**Background**

We are a start-up that lends exercise devices to stroke clinics. Patients with a weak right arm need hundreds of guided elbow bends, grasps and thumb bends a day, more than a therapist can give by hand. We need a wearable powered exoskeleton for the right arm and hand. The first units must reach patients soon, and we expect to change details after each trial. We plan 30 a year.

**Goals**

- Elbow: from straight to at least 110° at 45°/s, with 10 Nm peak. It carries a relaxed forearm (1.2 kg), hand (0.3 kg) and thumb (0.05 kg) continuously.
- A carer can narrow the elbow's range mechanically, in steps of 20° or less.
- Fingers: all four open or close within 3 s, by at least 60° at the knuckles and 70° at the middle joints, with 0.2 Nm and 0.1 Nm per finger.
- Thumb: the end joint bends by at least 35° with 0.125 Nm.
- A finger that resists opening is let go by 30 N.
- Without power the arm can be moved by hand, and sinks slower than 30°/s.
- A stop button for the free hand or a carer. One stuck contact must not defeat it.

**Constraints**

- First wearer: elbow to wrist 270 mm, wrist to knuckles 71 mm, knuckles to middle joints 52, 57, 52 and 42 mm, fingers 24 mm apart. Upper arm 95 to 109 mm across, forearm 92 to 84 mm.
- At most 1.6 kg on the arm, without battery.
- At most 100 mm out from the side of the elbow.
- Withstands 50 N sideways at the hand.
- Arm and forearm enter from the side; the patient can't thread them through.
- Runs from our 7.4 V belt pack (XT30 plug, 7 A), with commands by radio.
- Indoors, against skin; no grease may escape.
- Parts and making below €3,500 a unit, with at most €2,000 of tooling in all.

## Design

## What the elbow has to hold up

The worst case is a level forearm. The forearm gives 1.2 kg × 9.81 × 0.12 m = 1.4 Nm. Hand and thumb, taken at the finger rings 430 mm out, give 0.35 × 9.81 × 0.43 = 1.5 Nm. The device's own weight ahead of the elbow adds about 1.9 Nm, an estimate. That makes 4.8 Nm for long periods, and 10 Nm at peak. Every gram at the hand costs elbow torque.

The second case is 50 N sideways, 301 mm from the elbow: 15 Nm of bending that the drive must not feel.

## An elbow drive within 100 mm

| Option | At the brief's limits | Verdict |
|---|---|---|
| Standard servo and gear pair | A 3.4 Nm servo bears a third of that, 1.1 Nm. It needs at least 4.8 / 1.1 = 4.4:1, so 4.4 × 110° = 480° of servo travel | Beyond a standard servo |
| Motor on the belt, cords to the elbow | 10 Nm on a 30 mm pulley radius is 333 N in a cord. With a friction of 0.1, half a turn of sheath takes 27% of it | Torque changes with the patient's posture |
| Flat motor and strain-wave reducer on the axis | 0.075 Nm × 100 × 0.72 = 5.4 Nm continuous; 0.14 Nm gives 10 Nm | Chosen |

The motor turns at 750 rpm for 45°/s. From the elbow pad's face to the cap the hub is 85 mm deep. The reducer is likely to be the dearest bought part, so the rest has to be cheap.

There is no brake, because a carer must be able to move the arm. With the power off, three transistors short the motor's phases and slow its fall.

A 5 mm hardened pin on the forearm meets two M4 screws in the link plate. Nine tapped holes set the straight end from 0 to 60° and the bent end from 125 to 80°, in 15° steps. At 10 Nm the pin takes 10 / 0.025 = 400 N.

## Keeping the bending out of the reducer

One crossed roller bearing, good for 34 Nm, takes the 15 Nm. The reducer passes torque alone.

Forward of it runs a 5 mm aluminium spine. At the beam screws, 72 mm out, 21.2 mm of width is left: 50 N × 229 mm / (21.2 × 25 / 6) = 130 MPa. 5052-H32 yields near 190, and it takes the 90° bend at the wrist, where 7075-T6 would crack.

The flat bar up the arm sees more: 50 × 365 / (15.5 × 36 / 6) = 196 MPa at its slots. 5052 would yield there, so the bar is 7075-T6, which yields near 500.

## Four fingers, 24 mm apart

A servo for each finger would add 3 × 66 g at about 317 mm, or 0.62 Nm at the elbow. That uses up the whole 5.4 Nm, and costs three more servos. One servo therefore moves all four.

Its 29.5 mm crank and 45 mm push rod swing a knuckle bar through 70°. Two S-shaped links hold back an upper rod as the bar turns, so four levers curl the middle joints. The work is (0.8 Nm × 70° + 0.4 Nm × 89°) / 131° = 0.70 Nm on average at the crank. The peak is estimated at 1.0 Nm, and the servo gives 1.1 Nm continuously.

A hinge beside each finger doesn't fit: the rings are 19.5 + 2 × 1.7 = 22.9 mm across, which leaves as little as 1.1 mm between neighbours. Each ring instead hangs from a slider above the finger. The slider runs on four small ball bearings in arc grooves centred on the wearer's joint.

A finger may refuse to open. Its link is 1.5 mm spring steel that grips the lever's pin between a prong and a lip, and lets go at some 25 N.

A hand that resists opening is everyday use here. With all four fingers blocked, an 11 mm upstand on the hand plate would reach about 17.4 MPa across its layers, where PETG takes 17. It is therefore 16 mm thick: 17.4 × (11 / 16)² = 8.2 MPa. That is under half the static strength; fatigue across the layers has yet to be tested. The added 5 mm lie toward the elbow, as leads fill the room in front of it.

## A thumb that points its own way

The thumb bends on an oblique axis that differs between wearers. A linkage from the finger servo would change length with each setting, so the thumb has a micro servo. The link needs at most 0.125 Nm / 19.9 mm = 6.3 N, which is under 0.073 Nm on the 11.5 mm crank, against 0.1 Nm rated. Two hand-set pivots give 10° each way. The wrist's roll is set over 25° and clamped by two screws.

## Holding an arm that can't help

The upper-arm shell and both forearm cuffs are open gutters closed by hook and loop. The cuffs end at 90° to each side, so their lined mouths are as wide as the forearm. At 112° they would be 85 and 78 mm wide, and flesh would have to give. The arm straps sit 82 mm apart, so 10 Nm presses the arm into the shell at one and against the strap at the other, with 122 N each. Their ends pass through the keepers with the hook tabs on, so they open fully.

## Thirty a year without moulds

Apart from the arches and the cable tube, there are 29 different plastic shapes. Moulds for them can't be had for €2,000, and trials will change them. Printing needs none, and lets rings be made to the wearer's size.

| Pieces | Material | Process |
|---|---|---|
| Arm shell, cuffs, hand plate, link lid, boxes | PETG | Filament printing; heat-set inserts |
| Link housing, hub, hand and thumb covers, beam, block, levers, sliders, ribs, knuckle bar, thumb arm and saddle | Tough skin-safe resin | Resin printing; bonded inserts where needed |
| Ten arches | Acetal | Milled, for a smooth track |
| Arm bar, link plate | 7075-T6 | Laser-cut |
| Spine, S-links, palm rest | 5052-H32 | Laser-cut, bent |
| Crank, push rod, thumb link, side bars, cheeks, wrist nut | 6061-T6 | Laser-cut |
| Breakaway links | Spring steel 301 | Laser-cut |
| Hub, bearing seat, ring nut, motor housing and cap | 6061-T6 | Turned; some also milled |
| Motor shaft, tie rods; cross rods | Stainless 303; 420 | Turned |
| Pads; straps | Foam; fabric | Cut flat |
| Cable tube | Phenolic laminate | Sawn from tube |
| Two circuit boards | FR4 | Made and fitted by a board maker |

Motor, reducer, bearings, servos, buttons and fasteners are bought.

## Leads, and two ways to stop

The pack feeds a control box behind the arm, with a 7 A fuse; the peak draw is 5.6 A. Three cores run through a 6 mm tube on the elbow's axis, where bending only twists them. Servo leads run inside the beam to plugs under the hand cover.

Two relays in series feed all three drives. The stop button, on its own 1.1 m lead, breaks each coil by a separate contact. The controller checks the voltage behind each relay. Power returns only with a reset button.

Lip seals and flange sealant shut in the reducer's grease.

## Building and fitting it

The elbow drive comes first, then spine, link, driver board and hub covers, then beam and cuffs. Fingers and thumb are built as units and mounted on the hand plate, which is clamped to the spine. The shell follows, then the cuffs' straps and the stop box. A carer then sets stops, thumb and wrist. Lifting the hand cover gives access to the finger servo and both plugs.

## Against the brief

| Target | Verdict |
|---|---|
| Elbow 110°, 45°/s, 10 Nm | Met for 125° and 45°/s. The peak isn't shown: 10.08 Nm rests on an assumed efficiency of 72%, and must be measured before the motor is settled; the printed arm shell at 10 Nm is to be tested |
| Carries the limb continuously | Not shown: 4.8 of 5.4 Nm on the estimate is a thin margin, and the motor's heat under its resin covers must be measured in a long hold |
| Range steps ≤ 20° | Met: 15° |
| Fingers 60° and 70°, 3 s | Met: 70° and 89° (little finger 81°); 131° at 60°/s = 2.2 s |
| Finger torques | Open: the peak governs, and 1.0 of 1.1 Nm is too close for an estimate. It must be worked out with friction, and is to be tested |
| Thumb 35°, 0.125 Nm | Met: 40°, at no more than 0.073 Nm on the servo |
| Lets go by 30 N | To be tested; about 25 N expected |
| Sinks slower than 30°/s, can be moved | To be tested; about 20°/s expected |
| Stop survives one stuck contact | Met by two channels; to be tested on each unit |
| Wearer's sizes | Met: 270 and 71 mm; 52, 57, 52 and 42 mm, 24 mm apart; inside the pads 95 to 109 and 92 to 84 mm |
| 1.6 kg | To be weighed; estimates run from 1.2 to 1.4 kg |
| 100 mm at the elbow | Met: 85 mm |
| 50 N sideways | Met in bearing, spine and bar; the printed wrist and arm shell are to be tested |
| Entry from the side | Met at the upper arm, where the shell ends at 67° to each side; undecided at the forearm, with nothing to spare for tolerances, as the lined cuffs' mouths are 92 and 84 mm for 92 and 84 mm. Entry is to be tested, and so is the edges' pressure on the skin at 10 Nm, since the elbow pushes the forearm right at them |
| 7.4 V, 7 A, radio | Met: 3.5 + 1.3 + 0.3 A for the drives and 0.5 A for electronics, radio included, make 5.6 A |
| No grease escapes | To be tested |
| Against skin | The resin is skin-safe; PETG, foam and fabric still need grades proven for it |
| €3,500, €2,000 tooling | Not costed; quotes are needed before release. Printing, flat-cut metal and one servo for four fingers serve it |

These weak spots stay open, and all must be cured:

- In closing, only the servo's torque limit guards a blocked finger. It can get about 50 N, the little finger 58 N, and a stiff middle joint on a free knuckle more for the first degrees. The breakaway links must let go in closing too, at about the force that frees them in opening. That is missed: a seat that frees the lever's pin both ways has to be worked out and tried, and so has how hard the cradle can still press on a stiff knuckle. The model below has links that let go only in opening, and no patient may wear it before they are changed and the cradle's force is known to be safe.
- At 50 N the front rollers carry about 90 N each, over their static rating of 74 N. Links that let go at 25 N in closing too would halve this to 45 N; failing that, larger bearings are needed.
- If the little finger is blocked when open, the S-link beside it passes its yield at the rod's screw hole, by an estimated tenth. Its end must be made wider or thicker there, and then tested.

design.py (build123d, millimetres) builds the pieces and their assembly, and ends with product, the parts list, where each made piece names the folder of its shop programs. Its other words: bodies: what moves as one, the first standing still; joins: how the copies of a body hold; joints: a tree, each at 0 in the pose drawn; stops: copies that meet at the end of a range; loops: pins that close a linkage; couples: gears, screws, belts and cables; cables: drawn only; order: each copy with the way it comes from, and how far; show: about six seconds of the product at work; stands: false if it is held, hung or bolted down; mounted: what a wall, door or bench holds; yearly: how many are made in a year; spec: the ratings, loads, sizes and flows of such a product; drives: what moves each axis; tools: tool points with their payload; unit: two parts of one bought reducer or screw. Part 1 of 4:

FILE: design.py
"""Wearable exoskeleton for the right arm and hand: driven elbow, four fingers on one servo, and a driven thumb."""

import math

from build123d import *


# ---- Pose. Elbow and forearm pieces have z along the elbow axis, outward from the arm, and z = 0 on the beam's face.
ELBOW_HEIGHT = 260
FOREARM_RISE, UPPER_ARM_RISE, LINK_RISE = 45, 122, 10
ELBOW_TRAVEL = 125
ELBOW_BENT = 180 - UPPER_ARM_RISE + FOREARM_RISE
WRIST_ROLL = 25
KNUCKLE_BENT, KNUCKLE_TRAVEL, KNUCKLE_DROOP = 15, 70, 10
THUMB_BENT, THUMB_TRAVEL = 15, (10, 50)
THUMB_SPREAD, THUMB_TILT, THUMB_SWING, THUMB_SETTING = 69, 10, 41, 10

# ---- Walls, plates and fits
WALL, COVER_WALL = 2, 1.6
PLATE, THICK_PLATE, THIN_PLATE = 3, 4, 2
GAP = 0.25  # beside pieces that move
CLEAR = {2: 2.4, 2.2: 2.6, 2.5: 2.9, 2.9: 3.4, 3: 3.4, 4: 4.5}
PITCH = {2: 0.4, 2.5: 0.45, 3: 0.5, 4: 0.7, 7: 0.75, 16: 1, 38: 0.75}
PILOT = {2: 1.7, 2.2: 1.9, 2.9: 2.5}  # for thread-forming screws
HEAT_SET = {3: (4, 4), 4: (5.6, 8)}  # inserts for PETG: hole and length
BONDED_INSERT, BONDED_HOLE = (4.6, 5), 4.7  # M3 inserts for resin: over the knurl, and length
SINK_D, SINK_DEPTH = 6.72, 1.86  # ISO 10642 M3
PIN_D, ROD_D, PIVOT_PLAY, PRINTED_PLAY, REAMED_PLAY = 3, 4, 0.1, 0.3, 0.03
BEARING_GRIP = 0.01  # journals k5, seats N7
ROD_THREAD, FLEX_THREAD = (2.5, 6.5, 8), (2.5, 8, 9.5)  # size, depth tapped, depth drilled

# ---- Upper arm: z up the arm, x toward its back, y outward
ARM_CENTRE = (-21, -85)  # behind the elbow axis, and inward of the beam's face
LOWER_R, UPPER_R, UPPER_SHIFT = 53, 60, 6
SHELL_WALL, SHELL_WRAP, STEP_WALL, STEP_BLEND = 2.4, 67, 3.5, 6
SHELL_LEVELS, RIB_FROM = (51, 124, 137, 187), 58
BELT_Z, BELT_INSIDE, BELT_OUTSIDE = (108, 114), (-SHELL_WALL, -3), (1, 2.8)  # a belt under the step: where it starts and is full, and its faces from the lower radius, at the edges and at the back
SHELL_WINDOWS = [(-36, 67, 26, 28), (-33, 149, 32, 28), (0, 149, 22, 28), (30, 149, 28, 28)]  # middle angle, lower edge, width, height
WEBBING, STRAP_T, FLAP_CORNER, FOAM = 38, 1.5, 12, 3
LOWER_ANCHOR, UPPER_ANCHOR = 335, 350  # each strap is bonded to the shell up to here; it runs round the arm, under its keeper and back
KEEPER_ANGLE, KEEPER_WRAP, KEEPER_R, KEEPER_POST, FOLD_FLAT, STRAP_END = 59, 6, (2.3, 1.1), 3.6, 18, 104
KEEPER_GAP, KEEPER_PLAY = 3.6, 0.6  # a strap's end passes under its keeper with the flap on
LOWER_FLAP, UPPER_FLAP = (86, 122), (86, 158)  # hook tabs, sewn under the ends of the loop straps
LOWER_STRAP_Z, UPPER_STRAP_Z, FLAP_DROP = 62, 144, 6
SHELL_PAD_WRAP = 62
BAR_X, BAR_W, RIB_TOP, RIB_FOOT, CHANNEL_LIP, CHANNEL_FROM = -68, 20, 114, 12, 3, 68  # the bar slides in a channel on the shell
RIB_WAIST = (52, 30)  # the flank of the channel's rib is hollowed to here
BAR_SCREWS_Z, BAR_ADJUST = (69, 88, 107), 5
BAR_EYES = [(-80, 21, 6.5), (-76, 43, 10.5), (BAR_X, 62, BAR_W / 2), (BAR_X, 93, BAR_W / 2), (BAR_X, 112, 6.5)]
BAR_DOWELS, BAR_BOLTS, DOWEL, ARM_BAR_T = [eye[:2] for eye in BAR_EYES[:2]], [(-79, 27), (-77, 37)], (4, 8), 6
DOWEL_FLOAT = 0.3  # the first dowel places the bar; the second clocks it, in a slot that runs this far each way along their line
RELIEF_AT, RELIEF_SLOT, LID_PAD = (62.5, 4, 66), (10, 4), 16.2  # the harness's grommets on the shell and in the link lid

# ---- Control box: x outward, y up the arm, z off its back
BOX_AT, BOX_SIZE = (56, -19, 102), (74, 44, 21)
BOX_SCREWS = [(8, -8), (28, -1)]
BOX_LID_SCREWS = [(-32.5, -17.5), (-32.5, 17.5), (32.5, -17.5)]
BOARD_T = 1.6
CONTROL_X, CONTROL_Y, CONTROL_NOTCH, CONTROL_Z = (-34, 34.5), 19, 5.5, 6
CLAMP_NOTCH = (12.5, 11.8)  # the board's corner is cut away for the cable clamp
CONTROL_SCREWS = [(-22, -15), (-22, 15), (31.5, -9)]
HARNESS_PLUG, HARNESS_SLOT, PLUG_PITCH = (-3, -CONTROL_Y), 13, 2
SUPPLY_PADS, CORE_PITCH, STOP_PADS = (18, 7.5), 3.4, (27.5, 7.5)
ENTRY, ENTRY_HOLE, SUPPLY_D, STOP_LEAD_D, STOP_CORE_D = (23.5, 13), 10, 1.5, 4, 0.8  # where the leads leave the upper wall
ENTRY_LEADS = [(-3.3, SUPPLY_D), (-1.3, SUPPLY_D), (2, STOP_LEAD_D)]  # red, black and the stop's lead, side by side
CLAMP, CLAMP_SCREW_X, CLAMP_INSET, CLAMP_SQUEEZE = (20, 5.6, 4), 7, 6.6, 0.15  # a bar squeezes the leads by this share behind each grommet

STOP_AT, STOP_BOX, STOP_LID_SCREWS, STOP_LEAD_Z, GROMMET_HOLE = (-235, 25), (66, 26, 26), [(-29, -9), (19, 9)], 8, 7
STOP_D, STOP_HEAD_D, STOP_DEPTH, STOP_X, STOP_TABS = 16, 28, 15, -14, [(0, y) for y in (-4.5, -1.5, 1.5, 4.5)]
RESET_D, RESET_DEPTH, RESET_X, RESET_TABS = 7, 11, 10, [(0, -1.8), (0, 1.8)]
TAB, COIL_AT, COIL_R, COIL_TURNS = (2, 0.6, 4), (-140, 65), 40, 3  # solder tabs; the spare length of the stop's lead lies in a coil
PLUG_AT = (-265, 130, 2.6)  # the supply plug, for the battery pack

# ---- Link between the upper arm and the elbow axis
LINK_LENGTH, LINK_HUB_R, LINK_END_R = 85, 31, 19
LINK_FACE, LINK_BACK = -22, -42
LINK_NOTCH, LINK_NOTCH_ANGLE = [(-57, -19), (-43, -7)], 212
LINK_LUG, LINK_LUG_Z = [(-93, 38), (-79, 38), (-79, 56), (-93, 56)], (-38, -28)
LINK_CHEVRONS, LINK_CHEVRON_PITCH, LINK_CHEVRON_TIP, LINK_CHEVRON = 4, 11, -73.5, (8.5, 5.8, 4.5)
LINK_PLATE_Z, LINK_PLATE_END = (-38, -34), -92
LINK_SCREWS = [(23, -10.5), (-6, -24.5), (-52, 14.5), (-58, -12.5)]
LID_HUB_R, LID_DOME_Z, LID_DOME_NOSE = 33, -57, (-66, 0, 8)
ELBOW_PAD_D = 40

# ---- Elbow drive, all of it
MAIN_BEARING, MOTOR_BEARING = (20, 36, 8, 27.7, 28.3), (10, 19, 5, 12.9, 13.4)  # crossed rollers, and 6800: bore, outside, width, the rings' facing diameters; their seals are left undrawn
MAIN_BEARING_Z = -25
HUB_FLANGE_D, HUB_FLANGE_TOP, HUB_SHOULDER_D, HUB_SPIGOT_D, HUB_SCREW_R = 36, -29.5, 24, 16, 14
SEAT_Z, SEAT_NECK_D, SEAT_D, SEAT_LIP_D, SEAT_LIP, SEAT_TOP = -29, 40.5, 58, 31, 1.5, -8
RING_NUT_D, RING_NUT_BORE, RING_NUT_T, RING_NUT_HOLES, THREAD_RELIEF = 38, 30, 3.5, (2, 16.75), (38.3, 1.5)  # M38 x 0.75
REDUCER_RATIO, REDUCER_D, REDUCER_BOLT_R, REDUCER_PILOT_D = 100, 50, 22, 38
REDUCER_Z = (-17, -9.5, -5)  # flexspline's boss, and both faces of the circular spline
FLEX_D, FLEX_BOSS_D, FLEX_BOSS_T, FLEX_PILOT_D, FLEX_SCREW_R = 35, 23, 3, 9, 6.75
STATOR_D, STATOR_BORE, STATOR_Z = 38, 25, (2.5, 12.5)
ROTOR_D, ROTOR_BORE, ROTOR_Z = 24, 12, (3.5, 11.5)
MOTOR_BEARING_Z, MOTOR_TOP, CAP_FLANGE, CAP_FOOT, CAP_TOP = (-3.5, 12), 14, 2, 13, 19.5
SEAL, SEAL_LIP = (6, 10, 2), 0.1  # lip seal on the cable tube: shaft, outside, width, and how far its lip is drawn in
SHAFT_BORE, SHAFT_END, SHAFT_FLAT, TUBE_D, TUBE_WALL, TUBE_Z = 7, -10.5, (4.5, -6), 6, 0.5, (-33, 24)
MAGNET_D, MAGNET_T = 11, 4  # 48 to 114 mT at the encoder, which needs 40
LEAD_NOTCH, LEAD_NOTCH_Z, LEAD_ANGLES = 7, 10, (90, 270)
SCALLOP_R, SCALLOP_Z, SCALLOP_POST, SCALLOP_CORNER = 20.5, -2.5, 8.5, 3.2
FLOOR_GROOVE, CAP_POCKET = (14.6, 6, -3), (5.8, 18, 5)  # they lighten the motor housing (radius, width, floor) and its cap (width, half angle, depth)
DRIVER_D, DRIVER_BORE, DRIVER_Z, DRIVER_SCREW_R, STANDOFF = 49, 12, 20, 14.5, 6
SERVO_PLUGS, SERVO_PITCH, SOCKET_R, SOCKET_Z, INLET_R, INLET_PITCH, INLET_SLOT, HARNESS_BEND = 5.4, 1.5, 22.7, 22.8, 11.5, 2.8, (3, 1.7), 4.7
STOP_PIN_R, STOP_PIN_ANGLE, STOP_PIN = 25, 90, (5, 24)
STOP_STEP, STOP_SETTINGS = 15, (5, 4)  # holes for the two stop screws: straightening ends at 0 to 60 degrees, bending at 125 to 80
SPINE_SCREW_R, SPINE_SCREW_ANGLES = 24.5, (30, 150, 210, 330)

# ---- Hub covers
DISC_R, DISC_Z = 33.5, (-10, 4)
TEETH, TOOTH_ANGLE, TOOTH_FIRST, TOOTH_HEIGHT = 6, 22, 50, 3
DRUM_PROFILE, DRUM_TOP = [(32, 12), (30.4, 21.6), (25.5, 30)], 30
RING_R, RING_TOP, CAP_R, CAP_APEX, CAP_HOLE, CAP_BOSS_TOP = 25, 33.5, 20, 38, 8, 32.5

# ---- Forearm: x along it
BEAM_X, BEAM_W, BEAM_DEPTH, BEAM_EDGE = (56, 261), 34, 20, 4
CHEVRONS, CHEVRON_PITCH, CHEVRON_TIP, CHEVRON = 7, 23, 88, (11, 8, 5)  # length, half width, thickness along the beam
BLOCK_X, BLOCK_W, BLOCK_Z, BLOCK_EDGE, BLOCK_SCREW_X = (28, 68), 41, (-20, 4), 5, 47
SPINE_T, SPINE_W, SPINE_ROOT, TAB_BEND, TAB_CORNER, TAB_END = 5, 28, (50, 34), 7.5, 3, -37
SPINE_WINDOWS = [((130, 0, 4), (174, 0, 7)), ((200, 0, 7.5), (210, 0, 8))]  # wider as the bending falls off
BEAM_SCREWS_X, CUFF_SCREWS_X, BEAM_SCREW_Y = (72, 223), (118, 187), 9
LEAD_HOLE, LEAD_BUSH, LEAD_BUSH_HOLE = (231, 14, 10), (4.2, 5), 5.1
REAR_CUFF, FRONT_CUFF, CUFF_W, CUFF_WALL, CUFF_WRAP, CUFF_SEAT = (94, 53), (164, 49), 52, 4, 90, 4.5  # start and radius of each
CUFF_WEBBING, FRONT_STRAP_SHIFT, FRONT_LINING_SHIFT, LINING_HOLE = 50, 12, 2, 9
CUFF_STRAP, CUFF_FLAP = (68, 236), (150, 292)  # loop and hook, each bonded to one end of the cuff; they lap across its mouth
CUFF_CHANNEL = 8  # lightens the seat between its screws
CUFF_SLIT, CUFF_SLIT_Y, CUFF_SLIT_INSET = (9, 1.4), 23, 9.5
FOREARM_AXIS_Z, WRIST_R, WRIST_SCREW_ANGLES = -70, 40, (4, -15)

# ---- Hand: x toward the fingers, y toward the thumb, z off the back of the hand
HAND_AT = (270, -17, 40)  # from the forearm's axis
HAND_X, HAND_Y, HAND_Z = (-4, 66), (-45, 47), (-14, -10)
UPSTAND_X, UPSTAND_Y, UPSTAND_T, UPSTAND_TOP, HAND_PAD_T = -9, (-3, 41), 16, 6, 5  # the upstand starts behind the plate, as blocked fingers bend it across its layers
ROOT_TOP, ROOT_BACK = -7, -2  # the plate is thicker from the upstand to the servo's cradle, where the fingers' force bends it; the wrist nut passes over it
ROOT_ROWS = [(HAND_Z[1], ROOT_BACK, 36, -30, 34), (ROOT_TOP, ROOT_BACK, 24, -27, 24)]  # z, then from and to in x and in y
BUTTRESS_ROWS = [(ROOT_TOP, ROOT_BACK, 11, -22, 2), (4, ROOT_BACK, UPSTAND_X + UPSTAND_T, UPSTAND_Y[0], 2)]  # at the upstand's free end
THUMB_SLOT, THUMB_SLOT_Y = (10, 4), 41  # passes the thumb's lead with its plug on
SERVO_PLUG, SERVO_PLUG_X, SERVO_PLUG_Y, SERVO_PLUG_PITCH = (2.8, 8), (13, 16.5), (-26, -4), 2.54  # in-line plugs of thumb and fingers
COVER_ROWS = [  # z, then from and to in x and in y
    (-19, -4, 66, -45, 49), (11, -4, 66, -45, 43), (23, 9, 65, -36, 38), (29, 18, 64.5, -33, 12), (46, 34, 61, -32, -2)]
COVER_CORNER, COVER_EDGE = 6, 4
LEDGES = [(45, 66, -51, -30, 15), (52, 66, 30, 47, 6)]
SKIRT_ROWS = [(-16, 16, 54, -62, -43), (-10, 11, 56, -58, -40), (6, 2, 58, -46, -36)]
SKIRT_HOLLOW, SKIRT_HOLLOW_X = [(-55.4, -11), (-55.4, -10), (-45, 3.5), (-45, -11)], (15, 53)
LEDGE_HOLLOW = ((47, 63), (-49, -45), 11.5)
COVER_SCREWS = [(8, -37), (54, -37), (50, 38), (22, 38)]
RAIL_X, RAIL_Z, SIDE_SCREWS_X, SIDE_BAR_Z = (16, 56), -19, (21, 51), -14.7
PALM_X, PALM_T, PALM_Z, PALM_TOP, PALM_END = (26, 46), 2.5, -55, -10.5, 0  # the palm rest holds the hand up to the plate as the fingers close
PALM_BEND, PALM_CORNER, PALM_SCREWS = 6, 8, [(31, -22), (41, -22)]
SERVO_AT, SERVO_SIZE, SERVO_SHAFT_INSET, SERVO_HOLES = (57, 10), (40, 20, 40), 10, (48, 10)  # standard servo case
SERVO_TOP_Y, SERVO_LUG_Y, SERVO_LUG_LENGTH, CRADLE_T, HORN_Y, HORN_SCREW_R = -8, (0, 2.5), 54, 6, (-13, -10), 7
POST_BRACE, BRACE_W, BRACE_FOOT, CRADLE_DIP = 12, 5.2, 7, 4  # a brace behind each of the servo's posts takes the push rod's force to one side; the front one is narrower, with a foot under the case, and the wall between the posts dips
CRANK, PUSH_ROD, CRANK_SHIM = 29.5, 45, 1
CRANK_HUB_R, CRANK_LUG_R, CRANK_LUG_ANGLE, POST_R, POST_ANGLE = 11.5, 18, 24, 13, 18  # two lugs meet a post under the shaft
SHOULDER, LONG_SHOULDER = (4, 3.5, 3, 3, 7, 2.5), (4, 4.5, 3, 3, 7, 2.5)  # shoulder's diameter and length, thread's, head's
E_CLIP, E_CLIP_GROOVE = (3.2, 7, 0.6), 0.7  # DIN 6799

# ---- Fingers, in side view from the knuckle axis: x along the first phalanx, y off its back, z toward the little finger
KNUCKLE_AT = (71, -34)  # the knuckle bar's pivot on the side bars
FINGER_PITCH, SLIDER_W, SLIDER_GAP, ARCH_T, ARCH_PLAY = 24, 8, 0.5, 5.5, 0.2
TIES, TIE_BOSS, TIE_HALF, TIE_THREAD = [(2.5, 21.5), (12, 21.5)], 4.25, 53, 5
FLOOR_X, FLOOR_T, RIB_GROOVE, CHEEK_T, PAD_T = (-2, 10), 3, 1, 4, 2
PUSH_POINT, LEVER_PIVOT, TOP_POINT, S_PIVOT = (12, 45), (35, 53), (30, 63), (-5, 14)
LEVER_TIP, LEVER_TIP_R, LEVER_ARM_W, LEVER_HUB_R = (16, 27.5), 3.2, 6, 5.3
ROLLER, ROLLER_PLAY, AXLE_HALF, AXLE_GRIP = (3, 6, 2.5, 4.2, 4.5), 0.2, 7, 0.006  # MR63 ball bearings, in pairs on m6 dowel pins, with retaining compound
# A finger: its middle joint, the arc about it, the front axle's angle on that arc, the span to the rear axle and their travel, the lever's tip,
# the link, its knee and the length and root of its prong, the ring and its bore, and where the cradle on the first phalanx starts.
SHORT_FINGER = dict(joint=52, radius=33, front=120, span=29, travel=(0, 90), ties=TIES, tip=LEVER_TIP, link=27.5, knee=(12, 17.5), prong=(19.5, 2.5), ring=(19, 31), bore=19.5, nose=24, cradle=13)  # index and ring
LONG_FINGER = SHORT_FINGER | dict(joint=57, link=32.1, knee=(16.5, 15), prong=(19.5, 2.6), cradle=18)
LITTLE_FINGER = dict(joint=42, radius=30, front=111, span=32, travel=(0, 81), ties=TIES, tip=(15.5, 35), link=24.8, knee=(6.5, 15.5), prong=(16, 1.8), ring=(15, 25), bore=17, nose=30, cradle=10)
RING_WALL = 1.7  # rings are printed to the wearer's size
ARCH_END, ARCH_CREST, ARCH_BELLY, OVERRUN, GROOVE_DEPTH = 5, 1.8, 1.5, 1, 3
NOSE_TIE_INSET, NOSE_TIE_BACK, NOSE_TIE_BOSS, NOSE_SPACER, NOSE_PILOT = 7.8, 14, 2.8, (2.4, 4.5), 1.7  # a screw and a spacer tie each pair of arches inside the arc
CRADLE_R, CRADLE_LENGTH, CRADLE_HALF, CRADLE_TOP, CRADLE_EDGE, CRADLE_WRAP, CRADLE_PINCH = 9.25, 22, 9.5, 13, 7, 55, 0.5  # its foam's face lies a pinch inside the ring's bore
SLIDER_DEPTH, SLIDER_RIDGE, SLIDER_TAIL, SLIDER_SLOT = 11, 1, 3.3, (42, 60)
LINK_W, LINK_EYE = 5, 3.3
SPRING_T, SPRING_EYE, SPRING_KNEE, SPRING_SEAT, SPRING_THROAT, SPRING_SLIT, SPRING_LEG = 1.5, 3, 3.6, 3.2, 2.4, 1.5, (2, 1.6)  # the fingers' breakaway links
S_LINK_W, S_LINK_KNEE, S_LINK_ANGLE, TOP_ROD_HALF = 8, 28.5, 45, 42

# ---- Thumb, from its end joint: x along it, z off its back
THUMB_GUIDE = dict(joint=0, radius=27, front=122, span=26, travel=THUMB_TRAVEL, ties=[(-42, 17), (-32, 17)], link=36.5, knee=(25, 3), ring=(6, 19), bore=22, nose=70)
THUMB_ARCH = (5.5, 3)  # radius of its ends, and its belly
SPREAD_AT, SPREAD_R, SPREAD_LUG, SPREAD_BARREL, SPREAD_NECK = (-4, 57, -13), 9, 8, 14, [(27, -14), (35, -19), (57, -19), (59, -4.3), (41, 3), (27, 3)]
ROSETTE_T, ROSETTE_PIN, ROSETTE_PIN_R = 2, (3, 4), 6  # a pair of serrated plates, 36 teeth, locks the spread pivot
SWING_AT, SWING_R, SWING_PAD, SWING_SLOPE, SWING_SEAT, SWING_FROM = (7, 16.5, -1), 7, 18, 24, 7, (-60, 4, 21)
TONGUE_UNDER, SWING_NUT_Z, LOCK_BOSS_R = 11.5, 12.7, 5.2
DOG_ANGLE, DOG_R, DOG_HEIGHT, SPREAD_DOG_ANGLE = 40, 4.2, 1.8, 25
SWING_LOCK_R, SWING_LOCK_ANGLE = 12.5, 170  # a second bolt, in an arc slot
THUMB_R, SADDLE_X, WING_END, WING_T, WING_CORNER, WING_WRAP, WING_SLOT = 11, (-51, -33), -8, 4, 6, (140, 205), ((-40, -16), (-0.5, 2))
THUMB_WEBBING, THUMB_FLAP, THUMB_STRAP, SHORT_WING = 18, (155, 335), (212, 380), (-18, 23)  # hook and loop, each bonded into one wing; they lap under the first phalanx
THUMB_BOX = ((-51, -9), (-13.25, 16), (21.5, 46))
WEDGE, WEDGE_Z, WEDGE_CORNER, WEDGE_EDGE = [(-51, 10.5), (-51, 36), (-30, 36), (-17, 15), (-17, 10.5)], (6.5, 42.5), 2, 1.8
THUMB_COVER_SCREWS = [(-47, 32), (-24.5, 20.5)]
MICRO_AT, MICRO_SIZE, MICRO_SHAFT_INSET, MICRO_HOLES = (-37, 29), (12.2, 22.5, 22.8), 5.8, 28  # micro servo case
MICRO_TOP_Y, MICRO_LUG_Y, MICRO_LUG_LENGTH, MICRO_SPLINE = 10.5, (14, 16.5), 32.4, 4.8
THUMB_CRANK, THUMB_LEAD_AT = 11.5, (24, 8.5)
SMALL_SHOULDER = (3, 2.4, 2, 2, 5, 1.8)


# ---- Plane geometry
def polar(r, angle, centre=(0, 0)):
    return centre[0] + r * math.cos(math.radians(angle)), centre[1] + r * math.sin(math.radians(angle))


def heading(a, b):
    return math.degrees(math.atan2(b[1] - a[1], b[0] - a[0]))


def swung(point, angle, centre=(0, 0)):
    return polar(math.dist(point, centre), heading(centre, point) + angle, centre)


def meet(a, ra, b, rb):
    """The pin of two links from a and b, on the left of the line from a to b."""
    d = math.dist(a, b)
    return polar(ra, heading(a, b) + math.degrees(math.acos((ra * ra + d * d - rb * rb) / (2 * ra * d))), a)


def circle_of(r, count, first=0):
    return [polar(r, first + k * 360 / count) for k in range(count)]


def on_hand(point, bend=0):
    """A point of the knuckle bar in the hand's side view."""
    x, y = swung(point, -KNUCKLE_DROOP - bend)
    return KNUCKLE_AT[0] + x, KNUCKLE_AT[1] + y


def crank_pin(bend=0):
    return meet(SERVO_AT, CRANK, on_hand(PUSH_POINT, bend), PUSH_ROD)


def crank_angle(bend=0):
    return heading(SERVO_AT, crank_pin(bend))


def guide_pin(finger):
    return meet(finger["tip"], finger["link"], (finger["joint"], 0), finger["radius"])


def axles(guide):
    """Front and rear, about the wearer's straight joint."""
    return [polar(guide["radius"], guide["front"] + back) for back in (0, guide["span"])]


def slot_ends(guide, overrun=OVERRUN):
    return guide["front"] - guide["travel"][1] - overrun, guide["front"] + guide["span"] - guide["travel"][0] + overrun


def nose_tie(finger):
    return polar(finger["radius"] - NOSE_TIE_INSET, slot_ends(finger)[0] + NOSE_TIE_BACK, (finger["joint"], 0))


def cradle_axis(finger):
    """The height of the trough's axis."""
    return finger["bore"] / 2 - CRADLE_PINCH - CRADLE_R


def thumb_pins(bend=THUMB_BENT):
    guide = swung(axles(THUMB_GUIDE)[0], -bend)
    return meet(MICRO_AT, THUMB_CRANK, guide, THUMB_GUIDE["link"]), guide


def strap_fold(r):
    """The keeper's nose, and the angles at which a strap leaves the shell for it and lands on its flap."""
    above = r + STRAP_T + KEEPER_R[0]
    reach = math.hypot(above, FOLD_FLAT)
    return polar(reach, KEEPER_ANGLE), KEEPER_ANGLE + math.degrees(math.atan(FOLD_FLAT / above)), KEEPER_ANGLE + math.degrees(math.acos((r + 2 * STRAP_T - KEEPER_R[0]) / reach))


# ---- Sizes that follow
SPINE_SCREWS = [polar(SPINE_SCREW_R, a) for a in SPINE_SCREW_ANGLES]
STOP_PIN_AT = polar(STOP_PIN_R, STOP_PIN_ANGLE)
STOP_STRAIGHT = STOP_PIN_ANGLE + FOREARM_RISE - LINK_RISE - ELBOW_BENT  # the pin's angle on the link, with the arm straight
STOP_REACH = math.degrees(2 * math.asin((STOP_PIN[0] + 4.05) / 4 / STOP_PIN_R))  # from the pin to an M4 screw that it meets
STOP_ENDS = (STOP_STRAIGHT - STOP_REACH, STOP_STRAIGHT + ELBOW_TRAVEL + STOP_REACH)
STOP_HOLES = [polar(STOP_PIN_R, end + inward * k * STOP_STEP) for end, inward, count in zip(STOP_ENDS, (1, -1), STOP_SETTINGS) for k in range(count)]
SPINE_Z = (-BEAM_DEPTH, SPINE_T - BEAM_DEPTH)
HUB_SCREWS, FLEX_SCREWS, REDUCER_BOLTS = circle_of(HUB_SCREW_R, 6, 30), circle_of(FLEX_SCREW_R, 8), circle_of(REDUCER_BOLT_R, 6)
DRIVER_SCREWS, HORN_SCREWS = circle_of(DRIVER_SCREW_R, 4, 45), circle_of(HORN_SCREW_R, 4, 45)
ARM_TO_LINK = UPPER_ARM_RISE - 90 - LINK_RISE
BAR_SEAT = LINK_PLATE_Z[0] - ARM_BAR_T
BEAM_SCREWS = [(x, side * BEAM_SCREW_Y) for x in CUFF_SCREWS_X + BEAM_SCREWS_X for side in (-1, 1)]
WRIST_LEAD_ANGLE = sum(WRIST_SCREW_ANGLES) / 2
FINGERS_Z = [(k - 1.5) * FINGER_PITCH for k in range(4)]
FINGERS = list(zip((SHORT_FINGER, LONG_FINGER, SHORT_FINGER, LITTLE_FINGER), FINGERS_Z))
RIBS_Z = [(k - 1) * FINGER_PITCH for k in range(3)]
ARCH_Z = SLIDER_W / 2 + SLIDER_GAP
SLOT_W = ROLLER[1] + ROLLER_PLAY
FLOOR_Y = TIES[0][1] - TIE_BOSS
RIB_T = FINGER_PITCH - 2 * (ARCH_Z + ARCH_T + ARCH_PLAY)
CHEEK_Z = FINGERS_Z[-1] + ARCH_Z + ARCH_T
SIDE_BAR_Y = CHEEK_Z + CHEEK_T + GAP
PALM_KNEE = (PALM_T + PALM_BEND - SIDE_BAR_Y, PALM_Z + PALM_BEND)
S_LINK_LENGTH = math.dist(S_PIVOT, TOP_POINT)
S_LINK_PLAY = (LONG_SHOULDER[1] - PLATE) / 2  # to each side on its pivot's shoulder: it takes up the scatter of the bends and of the hand plate's width
S_LINK_OFFSET = SIDE_BAR_Y + PLATE + S_LINK_PLAY - TOP_ROD_HALF
PUSH_ROD_Z = PLATE - HORN_Y[0] + CRANK_SHIM + GAP
CLIP_GROOVE_Z = (PUSH_ROD_Z - GAP - E_CLIP_GROOVE, PUSH_ROD_Z - GAP)
PUSH_HUB, LEVER_HUB = RIBS_Z[-1] - PUSH_ROD_Z - PLATE - GAP, (FINGER_PITCH - SLIDER_W) / 2 - GAP
LOWER_ROD_HALF, LEVER_ROD_HALF = RIBS_Z[-1] + PUSH_HUB, FINGERS_Z[-1] + SLIDER_W / 2 + GAP
GRIP_BENDS = (-KNUCKLE_BENT, KNUCKLE_TRAVEL - KNUCKLE_BENT)
SERVO_MIDDLE = SERVO_AT[0] + SERVO_SHAFT_INSET - SERVO_SIZE[0] / 2
SERVO_SCREWS = [(SERVO_MIDDLE + i * SERVO_HOLES[0] / 2, SERVO_AT[1] + k * SERVO_HOLES[1] / 2) for i in (-1, 1) for k in (-1, 1)]
MICRO_MIDDLE = MICRO_AT[1] + MICRO_SHAFT_INSET - MICRO_SIZE[2] / 2
MICRO_SCREWS = [(MICRO_AT[0], MICRO_MIDDLE + k * MICRO_HOLES / 2) for k in (-1, 1)]
THUMB_TIES = THUMB_GUIDE["ties"]
SWING_BOLTS = [(0, 0), polar(SWING_LOCK_R, SWING_LOCK_ANGLE)]
SWING_NUTS = [swung((SWING_FROM[0] + x, SWING_FROM[1] + y), -THUMB_SWING, SWING_FROM[:2]) for x, y in SWING_BOLTS]
CLAMP_SCREWS = [(-CLAMP_SCREW_X, 0), (CLAMP_SCREW_X, 0)]
BOX_CLAMP, STOP_CLAMP = Pos(ENTRY[0], BOX_SIZE[1] / 2 - CLAMP_INSET, ENTRY[1]), Pos(STOP_BOX[0] / 2 - CLAMP_INSET, 0, STOP_LEAD_Z) * Rot(0, 0, -90)
STOP_SHEATH_END = STOP_BOX[0] / 2 - CLAMP_INSET - CLAMP[1] / 2 - 0.5
ROSETTE_PINS = circle_of(ROSETTE_PIN_R, 2)
SWING_PLACE = Pos(SWING_AT) * Rot(0, -THUMB_TILT, 0)
LID_OUTLET = Plane((-LINK_LENGTH, 0, LID_DOME_Z + 7), (*polar(1, ARM_TO_LINK + 180), 0), (*polar(1, ARM_TO_LINK + 90), 0))
ACROSS = Plane.XZ  # a side view: its heights run along -y
ALONG = Plane((0, 0, 0), (0, 0, -1), (1, 0, 0))  # a finger's cross section: its heights run along x


# ---- Sketches and features
def strip(*eyes):
    """Circles (x, y, radius), each joined to the next by their outer tangents."""
    with BuildSketch() as sketch:
        for (*a, ra), (*b, rb) in zip(eyes, eyes[1:]):
            along, lean = heading(a, b), math.degrees(math.acos((ra - rb) / math.dist(a, b)))
            with BuildLine():
                ThreePointArc(polar(ra, along + lean, a), polar(ra, along + 180, a), polar(ra, along - lean, a))
                Line(polar(ra, along - lean, a), polar(rb, along - lean, b))
                ThreePointArc(polar(rb, along - lean, b), polar(rb, along, b), polar(rb, along + lean, b))
                Line(polar(rb, along + lean, b), polar(ra, along + lean, a))
            make_face()
    return sketch.sketch


def sector(inner, outer, start, end, centre=(0, 0), round_ends=False):
    with BuildSketch() as sketch:
        with BuildLine():
            for r in (inner, outer):
                ThreePointArc(*(polar(r, a, centre) for a in (start, (start + end) / 2, end)))
            for a, out in ((start, -90), (end, 90)):
                if round_ends:
                    ThreePointArc(polar(inner, a, centre), polar((outer - inner) / 2, a + out, polar((inner + outer) / 2, a, centre)), polar(outer, a, centre))
                else:
                    Line(polar(inner, a, centre), polar(outer, a, centre))
        make_face()
    return sketch.sketch


def arc_slot(r, width, start, end, centre=(0, 0)):
    return sector(r - width / 2, r + width / 2, start, end, centre, True)


def stop_slot(r, pin, play, start, end, centre=(0, 0)):
    """A pin runs clear of its sides, and meets its ends at start and end."""
    short = math.degrees((play / 2 - 0.05) / r)
    return arc_slot(r, pin + play, start + short, end - short, centre)


def crescent(nose, heel, end, outer, inner):
    """Round ends about two points, and between them two arcs; outer and inner are their heights over the chord, less the ends'."""
    half = math.dist(nose, heel) / 2
    wide, flat = ((half * half + height * height) / (2 * height) for height in (outer, inner))
    above, below = meet(nose, wide, heel, wide), meet(nose, flat, heel, flat)
    top, under = [polar(end, heading(above, p), p) for p in (nose, heel)], [polar(end, heading(p, below), p) for p in (nose, heel)]
    with BuildSketch() as sketch:
        with BuildLine():
            RadiusArc(top[1], top[0], wide + end)
            ThreePointArc(top[0], polar(end, heading(heel, nose), nose), under[0])
            RadiusArc(under[1], under[0], flat - end)
            ThreePointArc(under[1], polar(end, heading(nose, heel), heel), top[1])
        make_face()
    return sketch.sketch


def relief_slot(flange=0):
    x, y = RELIEF_SLOT[0] / 2 + flange, RELIEF_SLOT[1] / 2 + flange
    return rectangle((-x, x), (-y, y), 1.5)


def polygon(points, corner=0):
    turning = sum(a[0] * b[1] - a[1] * b[0] for a, b in zip(points, points[1:] + points[:1]))
    with BuildSketch() as sketch:
        Polygon(*(points if turning > 0 else points[::-1]), align=None)
        if corner:
            fillet(sketch.vertices(), corner)
    return sketch.sketch


def rectangle(x, y, corner=0):
    return polygon([(x[0], y[0]), (x[1], y[0]), (x[1], y[1]), (x[0], y[1])], corner)


def hexagon(across):
    return polygon(circle_of(across / math.sqrt(3), 6))


def discs(d, points=((0, 0),)):
    with BuildSketch() as sketch:
        with Locations(*points):
            Circle(d / 2)
    return sketch.sketch


def chevrons(count, pitch, tip, size):
    length, half, thick = size
    back = thick / 2
    with BuildSketch() as sketch:
        with Locations(*[(tip + k * pitch, 0) for k in range(count)]):
            Polygon((0, 0), (back - length, half), (-length, half), (-thick, 0), (-length, -half), (back - length, -half), align=None)
    return sketch.sketch


def slab(sketch, low, high, plane=Plane.XY, mode=Mode.ADD):
    """Extrudes a sketch between two heights over a plane."""
    extrude(plane.offset(low).location * sketch, high - low, dir=plane.z_dir, mode=mode)


def pocket(sketch, low, high, plane=Plane.XY):
    slab(sketch, low, high, plane, Mode.SUBTRACT)


def turned(profile, mode=Mode.ADD):
    """Revolves corners (radius, z) about the z axis."""
    revolve(Plane.XZ.location * polygon(profile), Axis.Z, mode=mode)


def insert_holes(d, points, face, way, plane=Plane.XY):
    """Holes for heat-set inserts, from the height face, up (1) or down (-1)."""
    hole, length = HEAT_SET[d]
    pocket(discs(hole, points), *sorted((face, face + way * (length + 2.5))), plane)


def blind_threads(d, points, face, thread, drilled, way=-1):
    """Tapped holes that end in the drill's point."""
    core = d - PITCH[d]
    for x, y in points:
        depths = [(0, 0), (d / 2, 0), (d / 2, thread), (core / 2, thread), (core / 2, drilled), (0, drilled + 0.3 * core)]
        revolve(Pos(x, y) * Plane.XZ.location * polygon([(r, face + way * z) for r, z in depths]), Axis((x, y, 0), (0, 0, 1)), mode=Mode.SUBTRACT)


def countersinks(points, face, way, plane=Plane.XY):
    for x, y in points:
        mouth = Plane(plane.from_local_coords((x, y, face)), z_dir=plane.z_dir * way)
        add(Solid.make_cone(SINK_D / 2, 1.5, SINK_DEPTH, mouth), mode=Mode.SUBTRACT)


def tiers(rows, corner):
    """A faceted body through rounded rectangles (z, x0, x1, y0, y1)."""
    outlines = [Pos(0, 0, z) * rectangle((x0, x1), (y0, y1), corner) for z, x0, x1, y0, y1 in rows]
    return Solid.make_loft([outline.face().outer_wire() for outline in outlines], ruled=True)


def flowing(rows, corner, edge):
    """The same with its creases and its top edge blended over edge to each side."""
    z, x0, x1, y0, y1 = rows[-1]
    rows, fine = [*rows, (z, x0 + 2 * edge, x1 - 2 * edge, y0 + 2 * edge, y1 - 2 * edge)], []
    for a, b in zip(rows, rows[1:]):
        steps = round(math.hypot(b[0] - a[0], max(abs(v - u) for u, v in zip(a[1:], b[1:]))))
        fine += [[u + (v - u) * k / steps for u, v in zip(a, b)] for k in range(steps)]
    span = 2 * edge + 1
    rows = [[sum(column) / span for column in zip(*fine[k:k + span])] for k in range(len(fine) - span, -1, -2)]
    return Solid.make_loft([(Pos(0, 0, z) * rectangle((x0, x1), (y0, y1), corner)).face().outer_wire() for z, x0, x1, y0, y1 in rows[::-1]])


def level_edges(shape, z):
    return [edge for edge in shape.edges() if abs(edge.bounding_box().min.Z - z) < 0.01 and abs(edge.bounding_box().max.Z - z) < 0.01]


# ---- Upper arm
def shell_belt():
    """Thickest at the back, where the elbow's torque bends the step across its layers."""
    with BuildSketch() as sketch:
        with BuildLine():
            skins = [ThreePointArc(polar(LOWER_R + edge, -SHELL_WRAP), (LOWER_R + back, 0), polar(LOWER_R + edge, SHELL_WRAP)) for edge, back in (BELT_INSIDE, BELT_OUTSIDE)]
            for end in (0, 1):
                Line(*(skin @ end for skin in skins))
        make_face()
    return sketch.sketch


def make_arm_shell():
    bottom, knee, step, top = SHELL_LEVELS
    lower, belt = sector(LOWER_R - SHELL_WALL, LOWER_R, -SHELL_WRAP, SHELL_WRAP), shell_belt()
    upper, thick_upper = (sector(UPPER_R - wall, UPPER_R, -SHELL_WRAP, SHELL_WRAP, (UPPER_SHIFT, 0)) for wall in (SHELL_WALL, STEP_WALL))
    seat, middle, half = BAR_SEAT - ARM_CENTRE[1], ARM_CENTRE[0] - BAR_X, BAR_W / 2 + PIVOT_PLAY
    near, far = middle - half - CHANNEL_LIP, middle + half + CHANNEL_LIP
    with BuildPart() as shell:
        slab(polygon([(near, RIB_FOOT), (LOWER_R - WALL, RIB_FOOT), RIB_WAIST, (far, seat - 4), (far, seat), (near, seat)]), RIB_FROM, RIB_TOP)
        for lip in ((near, middle - half), (middle + half, far)):
            slab(rectangle(lip, (seat, seat + CHANNEL_LIP)), CHANNEL_FROM, RIB_TOP)
        slab(rectangle((near, BOX_AT[0]), (BOX_AT[1], -BOX_AT[1])), BOX_AT[2] - 16, BOX_AT[2] + 16)  # the control box's seat
        pocket(discs(2 * LOWER_R - SHELL_WALL), bottom, knee)
        slab(lower, bottom, BELT_Z[0])
        pocket(rectangle((0, LOWER_R), (-LOWER_R, seat - 4)), bottom, RIB_FROM)
        loft([Pos(0, 0, BELT_Z[0]) * lower, Pos(0, 0, BELT_Z[1]) * belt, Pos(0, 0, knee) * belt, Pos(0, 0, step) * thick_upper, Pos(0, 0, step + STEP_BLEND) * upper], ruled=True)
        slab(upper, step + STEP_BLEND, top)
        for r, shift, z in ((LOWER_R, 0, LOWER_STRAP_Z), (UPPER_R, UPPER_SHIFT, UPPER_STRAP_Z)):
            nose, tail = KEEPER_R
            window = (z - FLAP_DROP - KEEPER_PLAY, z + WEBBING + KEEPER_PLAY)
            keeper = strip((*strap_fold(r)[0], nose - 0.1), (*polar(r + KEEPER_GAP + tail, KEEPER_ANGLE + KEEPER_WRAP), tail))
            post = sector(r - SHELL_WALL + 0.1, math.hypot(*strap_fold(r)[0]) + nose + 0.2, KEEPER_ANGLE - 3, SHELL_WRAP)
            slab(Pos(shift, 0) * keeper, *window)
            for low in (window[0] - KEEPER_POST, window[1]):
                slab(Pos(shift, 0) * post, low, low + KEEPER_POST)
        for angle, low, width, height in SHELL_WINDOWS:
            pocket(rectangle((-width / 2, width / 2), (low, low + height), 5), 0, 2 * UPPER_R, Plane((0, 0, 0), (*polar(1, angle + 90), 0), (*polar(1, angle), 0)))
        x, y, z = RELIEF_AT
        slab(rectangle((LOWER_R - WALL, x + 8), (z - 6, z + 6), 1.5), -y - WALL, -y, ACROSS)
        pocket(Pos(x, z) * relief_slot(), -y - WALL, -y, ACROSS)
        insert_holes(4, [(middle, z) for z in BAR_SCREWS_Z], -seat, 1, ACROSS)
        pocket(discs(HEAT_SET[3][0], [(BOX_AT[1] + x, BOX_AT[2] + y) for x, y in BOX_SCREWS]), near, BOX_AT[0], Plane.YZ)
    return shell.part


def make_folded_strap(r, anchor):
    """Pulled through its keeper, it takes up 100 of girth, and its flap holds it anywhere along its back."""
    nose, leaves, lands = strap_fold(r)
    t, fold, over = STRAP_T, KEEPER_R[0], r + 2 * STRAP_T
    with BuildPart() as strap:
        with BuildSketch():
            add(sector(r, r + t, leaves, anchor))
            add(polygon([polar(r, leaves), polar(r + t, leaves), polar(fold, leaves + 180, nose), polar(fold + t, leaves + 180, nose)]))
            add(sector(fold, fold + t, leaves - 180, lands, nose))
            add(polygon([polar(fold, lands, nose), polar(fold + t, lands, nose), polar(over + t, lands), polar(over, lands)]))
            add(sector(over, over + t, lands, STRAP_END))
        extrude(amount=WEBBING)
    return strap.part


def make_band(inner, thickness, wrap, width, corner=0, holes_z=None):
    """Webbing or foam laid round a limb; corner rounds its free end, and two holes at holes_z lay a cuff's screws bare."""
    with BuildPart() as band:
        slab(sector(inner, inner + thickness, *wrap), 0, width)
        if corner:
            r = inner + thickness / 2
            start = wrap[1] - math.degrees(corner / r)
            reach = r * math.sin(corner / r)
            outward = Plane((0, 0, 0), (*polar(1, start + 90), 0), (*polar(1, start), 0))
            with BuildSketch(mode=Mode.PRIVATE) as waste:
                add(rectangle((0, reach + 2), (-1, width + 1)))
                add(rectangle((-2 * corner, reach + 0.02), (0, width), corner), mode=Mode.SUBTRACT)
            pocket(waste.sketch, inner - 5, inner + 5, outward)
        for side in (-1, 1) if holes_z else ():
            pocket(discs(LINING_HOLE), inner - 2, inner + thickness + 1, Plane((0, 0, holes_z), z_dir=(*polar(1, side * math.degrees(math.asin(BEAM_SCREW_Y / inner))), 0)))
    return band.part


BANDS = {  # inner radius, thickness, from and to, width, corner, holes
    "lower_flap": (LOWER_R + STRAP_T, STRAP_T, LOWER_FLAP, WEBBING, FLAP_CORNER),
    "upper_flap": (UPPER_R + STRAP_T, STRAP_T, UPPER_FLAP, WEBBING, FLAP_CORNER),
    "lower_pad": (LOWER_R - SHELL_WALL - FOAM, FOAM, (-SHELL_PAD_WRAP, SHELL_PAD_WRAP), WEBBING),
    "upper_pad": (UPPER_R - SHELL_WALL - FOAM, FOAM, (-SHELL_PAD_WRAP, SHELL_PAD_WRAP), WEBBING),
    "rear_lining": (REAR_CUFF[1] - CUFF_WALL - FOAM, FOAM, (-CUFF_WRAP, CUFF_WRAP), CUFF_W, 0, CUFF_SCREWS_X[0] - REAR_CUFF[0]),
    "front_lining": (FRONT_CUFF[1] - CUFF_WALL - FOAM, FOAM, (-CUFF_WRAP, CUFF_WRAP), CUFF_W, 0, CUFF_SCREWS_X[1] - FRONT_CUFF[0] - FRONT_LINING_SHIFT),
    "rear_strap": (REAR_CUFF[1], STRAP_T, CUFF_STRAP, CUFF_WEBBING, FLAP_CORNER),
    "front_strap": (FRONT_CUFF[1], STRAP_T, CUFF_STRAP, CUFF_WEBBING, FLAP_CORNER),
    "rear_flap": (REAR_CUFF[1] - STRAP_T, STRAP_T, CUFF_FLAP, CUFF_WEBBING),
    "front_flap": (FRONT_CUFF[1] - STRAP_T, STRAP_T, CUFF_FLAP, CUFF_WEBBING),
    "cradle_pad": (CRADLE_R, PAD_T, (90 - CRADLE_WRAP, 90 + CRADLE_WRAP), CRADLE_LENGTH),
    "thumb_flap": (THUMB_R, STRAP_T, THUMB_FLAP, THUMB_WEBBING),
    "thumb_strap": (THUMB_R + STRAP_T, STRAP_T, THUMB_STRAP, THUMB_WEBBING),
}


def make_lower_strap():
    return make_folded_strap(LOWER_R, LOWER_ANCHOR)


def make_upper_strap():
    return make_folded_strap(UPPER_R, UPPER_ANCHOR)


def make_lower_flap():
    return make_band(*BANDS["lower_flap"])


def make_upper_flap():
    return make_band(*BANDS["upper_flap"])


def make_lower_pad():
    return make_band(*BANDS["lower_pad"])


def make_upper_pad():
    return make_band(*BANDS["upper_pad"])


def make_arm_bar():
    with BuildPart() as bar:
        slab(strip(*BAR_EYES), 0, ARM_BAR_T)
        for y in BAR_SCREWS_Z:  # slots set the elbow axis on the wearer's
            pocket(strip((BAR_X, y - BAR_ADJUST, CLEAR[4] / 2), (BAR_X, y + BAR_ADJUST, CLEAR[4] / 2)), 0, ARM_BAR_T)
        pocket(discs(CLEAR[4], BAR_BOLTS), 0, ARM_BAR_T)
        pocket(discs(DOWEL[0] + REAMED_PLAY, BAR_DOWELS[:1]), 0, ARM_BAR_T)
        pocket(strip(*[(*polar(side * DOWEL_FLOAT, heading(*BAR_DOWELS), BAR_DOWELS[1]), (DOWEL[0] + REAMED_PLAY) / 2) for side in (-1, 1)]), 0, ARM_BAR_T)
    return bar.part


def box_outline(inset=0, size=BOX_SIZE):
    x, y = size[0] / 2 - inset, size[1] / 2 - inset
    return rectangle((-x, x), (-y, y), 4 - inset)


def clamp_grooves(leads):
    """Lower than they are wide, so that the bar squeezes each lead."""
    with BuildSketch() as grooves:
        for x, d in leads:
            with Locations((x, 0)):
                SlotOverall(d * (1 + CLAMP_SQUEEZE), d * (1 - CLAMP_SQUEEZE))
    return grooves.sketch

def clamp_seat(place, leads, height):
    """Stands on a box's floor, up to the middle of its leads, and against the wall behind its grommet."""
    length, width, _ = CLAMP
    seat, across = Plane(place), Plane(place * ACROSS.location)
    slab(rectangle((-length / 2, length / 2), (-width / 2, width / 2), 1), -height, 0, seat)
    slab(rectangle((-length / 2, length / 2), (0, CLAMP_INSET - 1)), -height, -ENTRY_HOLE / 2 - 2 if len(leads) > 1 else -GROMMET_HOLE / 2 - 2, seat)
    pocket(clamp_grooves(leads), -width / 2, width / 2, across)
    pocket(discs(PILOT[2.2], CLAMP_SCREWS), -6.5, 0, seat)


def make_clamp_bar(leads):
    length, width, height = CLAMP
    with BuildPart() as bar:
        slab(rectangle((-length / 2, length / 2), (-width / 2, width / 2), 1), 0, height)
        pocket(clamp_grooves(leads), -width / 2, width / 2, ACROSS)
        pocket(discs(CLEAR[2.2], CLAMP_SCREWS), 0, height)
    return bar.part


def make_box_clamp():
    return make_clamp_bar(ENTRY_LEADS)


def make_stop_clamp():
    return make_clamp_bar([(0, STOP_LEAD_D)])


def make_control_box():
    half, height = BOX_SIZE[1] / 2, BOX_SIZE[2]
    with BuildPart() as box:
        slab(box_outline(), 0, height)
        pocket(box_outline(WALL), WALL, height)
        slab(discs(6, BOX_LID_SCREWS), 0, height)
        slab(discs(5.5, CONTROL_SCREWS), 0, CONTROL_Z)
        pocket(discs(PILOT[2.2], BOX_LID_SCREWS), height - 9, height)
        pocket(discs(PILOT[2.2], CONTROL_SCREWS), 0, CONTROL_Z)  # right through; the screws' tips stay inside the floor
        pocket(discs(CLEAR[3], BOX_SCREWS), 0, WALL)
        clamp_seat(BOX_CLAMP, ENTRY_LEADS, ENTRY[1] - 1)
        pocket(discs(ENTRY_HOLE, [ENTRY]), -half, WALL - half, ACROSS)
        pocket(rectangle((HARNESS_PLUG[0] - HARNESS_SLOT / 2, HARNESS_PLUG[0] + HARNESS_SLOT / 2), (CONTROL_Z + 1, CONTROL_Z + 4.5), 0.5), half - WALL, half, ACROSS)  # the harness's plug goes in here
    return box.part


def make_box_lid():
    with BuildPart() as lid:
        slab(box_outline(), 0, WALL)
        chamfer(level_edges(lid.part, WALL), 0.8)
        pocket(discs(CLEAR[2.2], BOX_LID_SCREWS), 0, WALL)
    return lid.part


def make_stop_box():
    half, height = STOP_BOX[0] / 2, STOP_BOX[2]
    with BuildPart() as box:
        slab(box_outline(0, STOP_BOX), 0, height)
        chamfer(level_edges(box.part, 0), 1)
        pocket(box_outline(WALL, STOP_BOX), COVER_WALL, height)
        slab(discs(6, STOP_LID_SCREWS), 1, height)
        pocket(discs(PILOT[2.2], STOP_LID_SCREWS), height - 9, height)
        clamp_seat(STOP_CLAMP, [(0, STOP_LEAD_D)], STOP_LEAD_Z - 1)
        pocket(discs(GROMMET_HOLE, [(0, STOP_LEAD_Z)]), half - WALL, half, Plane.YZ)
    return box.part


def make_stop_lid():
    with BuildPart() as lid:
        slab(box_outline(0, STOP_BOX), 0, WALL)
        chamfer(level_edges(lid.part, WALL), 0.8)
        pocket(discs(CLEAR[2.2], STOP_LID_SCREWS), 0, WALL)
        pocket(discs(STOP_D + 0.3, [(STOP_X, 0)]), 0, WALL)
        pocket(discs(RESET_D + 0.3, [(RESET_X, 0)]), 0, WALL)
    return lid.part


def make_control_board():
    (left, right), y, notch = CONTROL_X, CONTROL_Y, CONTROL_NOTCH
    corners = [(right - notch, -y), (right - notch, notch - y), (right, notch - y), (right, CLAMP_NOTCH[1]), CLAMP_NOTCH, (CLAMP_NOTCH[0], y),
               (left + notch, y), (left + notch, y - notch), (left, y - notch), (left, notch - y), (left + notch, notch - y), (left + notch, -y)]
    with BuildPart() as board:
        slab(polygon(corners, 1.5), 0, BOARD_T)
        pocket(discs(2.7, CONTROL_SCREWS), 0, BOARD_T)
    return board.part


# ---- Link
def link_outline(inset=0):
    end = (-LINK_LENGTH, 0)
    lean = 180 - math.degrees(math.acos((LINK_HUB_R - LINK_END_R) / LINK_LENGTH))
    with BuildSketch() as outline:
        with BuildLine():
            ThreePointArc(polar(LINK_HUB_R, LINK_NOTCH_ANGLE), (LINK_HUB_R, 0), polar(LINK_HUB_R, lean))
            Line(polar(LINK_HUB_R, lean), polar(LINK_END_R, lean, end))
            ThreePointArc(*(polar(LINK_END_R, a, end) for a in (lean, 180, 270)))
            Polyline(polar(LINK_END_R, 270, end), *LINK_NOTCH, polar(LINK_HUB_R, LINK_NOTCH_ANGLE))
        make_face()
        fillet([v for v in outline.vertices() if -LINK_LENGTH + 1 < v.X and v.Y < 0], 6)
        if inset:
            offset(amount=-inset)
    return outline.sketch


def bar_way():
    """Where the arm bar leaves the link."""
    return strip(*[(*swung((x, y), ARM_TO_LINK), r + 0.4) for x, y, r in BAR_EYES[:3]])


def make_link_housing():
    opening, under = SEAT_NECK_D / 2 + 1, LINK_FACE - COVER_WALL
    with BuildPart() as housing:
        slab(link_outline(), LINK_BACK, LINK_FACE)
        fillet(level_edges(housing.part, LINK_FACE), 2)
        slab(polygon([swung(p, ARM_TO_LINK) for p in LINK_LUG], 1.5), *LINK_LUG_Z)
        pocket(link_outline(COVER_WALL), LINK_BACK, under)
        slab(discs(8.5, LINK_SCREWS), LINK_PLATE_Z[1], under)
        pocket(discs(2 * opening), LINK_BACK, LINK_FACE)
        pocket(sector(opening - 1, STOP_PIN_R + STOP_PIN[0] / 2 + 0.7, STOP_STRAIGHT, STOP_STRAIGHT + ELBOW_TRAVEL, round_ends=True), under, LINK_FACE)  # clears the stop pin
        pocket(discs(BONDED_HOLE, LINK_SCREWS), LINK_PLATE_Z[1], LINK_PLATE_Z[1] + BONDED_INSERT[1] + 2)
        pocket(chevrons(LINK_CHEVRONS, LINK_CHEVRON_PITCH, LINK_CHEVRON_TIP, LINK_CHEVRON), under, LINK_FACE)
        pocket(bar_way(), LINK_BACK, LINK_PLATE_Z[0] + 0.2)
    return housing.part


def make_link_plate():
    with BuildPart() as plate:
        slab(link_outline(WALL) & rectangle((LINK_PLATE_END, LINK_HUB_R), (-LINK_HUB_R, LINK_HUB_R)), 0, THICK_PLATE)
        pocket(discs(HUB_SPIGOT_D + 0.3), 0, THICK_PLATE)
        pocket(arc_slot(22, 6, 279, 313), 0, THICK_PLATE)  # lightened where it carries least
        pocket(discs(CLEAR[3], HUB_SCREWS + LINK_SCREWS), 0, THICK_PLATE)
        countersinks(HUB_SCREWS, 0, 1)
        pocket(discs(4, [swung(p, ARM_TO_LINK) for p in BAR_BOLTS] + STOP_HOLES), 0, THICK_PLATE)
        pocket(discs(DOWEL[0] - 0.02, [swung(p, ARM_TO_LINK) for p in BAR_DOWELS]), 0, THICK_PLATE)
    return plate.part


def make_link_lid():
    under = LINK_BACK - WALL
    x, y, r = LID_DOME_NOSE
    with BuildPart() as lid:
        slab(link_outline(0.8), under, LINK_BACK)
        slab(discs(2 * LID_HUB_R), under, LINK_BACK)
        slab(strip((-LINK_LENGTH, 0, LINK_END_R), LID_DOME_NOSE), LID_DOME_Z, LINK_BACK)
        chamfer(level_edges(lid.part, LID_DOME_Z), 2)
        pocket(strip((-LINK_LENGTH, 0, LINK_END_R - WALL), (x, y, r - WALL)), LID_DOME_Z + WALL + 0.5, LINK_BACK)
        pocket(bar_way(), BAR_SEAT - 0.4, LINK_BACK)
        pocket(arc_slot(STOP_PIN_R, 8.4, *STOP_ENDS), under, LINK_BACK)  # the stop screws are moved through it
        slab(discs(7, LINK_SCREWS), LINK_BACK, LINK_PLATE_Z[0])
        pocket(discs(CLEAR[3], LINK_SCREWS), LID_DOME_Z, LINK_PLATE_Z[0])
        pocket(discs(SINK_D + 0.2, LINK_SCREWS), LID_DOME_Z, under)
        countersinks(LINK_SCREWS, under, 1)
        slab(relief_slot(2), LID_PAD, LID_PAD + WALL, LID_OUTLET)  # a flat wall for the harness's grommet
        pocket(relief_slot(1.4), LID_PAD - 2, LID_PAD, LID_OUTLET)
        pocket(relief_slot(1.4), LID_PAD + WALL, LINK_END_R + 1, LID_OUTLET)
        pocket(relief_slot(), LID_PAD, LID_PAD + WALL, LID_OUTLET)
    return lid.part


def make_elbow_pad():
    with BuildPart() as pad:
        slab(discs(ELBOW_PAD_D), 0, FOAM)
    return pad.part


# ---- Elbow drive
def hub_profile():
    """Outside from the spigot up, then the bore from the top down."""
    low, shaft, boss = LINK_PLATE_Z[1], (MAIN_BEARING[0] + BEARING_GRIP) / 2, REDUCER_Z[0]
    spigot, flange, pilot, shoulder, bore = HUB_SPIGOT_D / 2, HUB_FLANGE_D / 2, FLEX_PILOT_D / 2 - 0.015, HUB_SHOULDER_D / 2, TUBE_D / 2 + 0.015
    outside = [(spigot - 0.5, low - 2.5), (spigot, low - 2), (spigot, low), (flange, low), (flange, HUB_FLANGE_TOP), (shoulder, HUB_FLANGE_TOP), (shoulder, MAIN_BEARING_Z),
               (shaft, MAIN_BEARING_Z), (shaft, boss - 0.4), (shaft - 0.4, boss), (pilot, boss), (pilot, boss + 1.5), (pilot - 0.3, boss + 1.8)]
    return outside, [(bore, boss + 1.8), (bore, TUBE_Z[0]), (bore + TUBE_Z[0] - low + 2.5, low - 2.5)]


def make_elbow_hub():
    outside, inside = hub_profile()
    with BuildPart() as hub:
        turned(outside + inside)
        pocket(discs(3, HUB_SCREWS), LINK_PLATE_Z[1], HUB_FLANGE_TOP)
        blind_threads(FLEX_THREAD[0], FLEX_SCREWS, REDUCER_Z[0], *FLEX_THREAD[1:])
    return hub.part
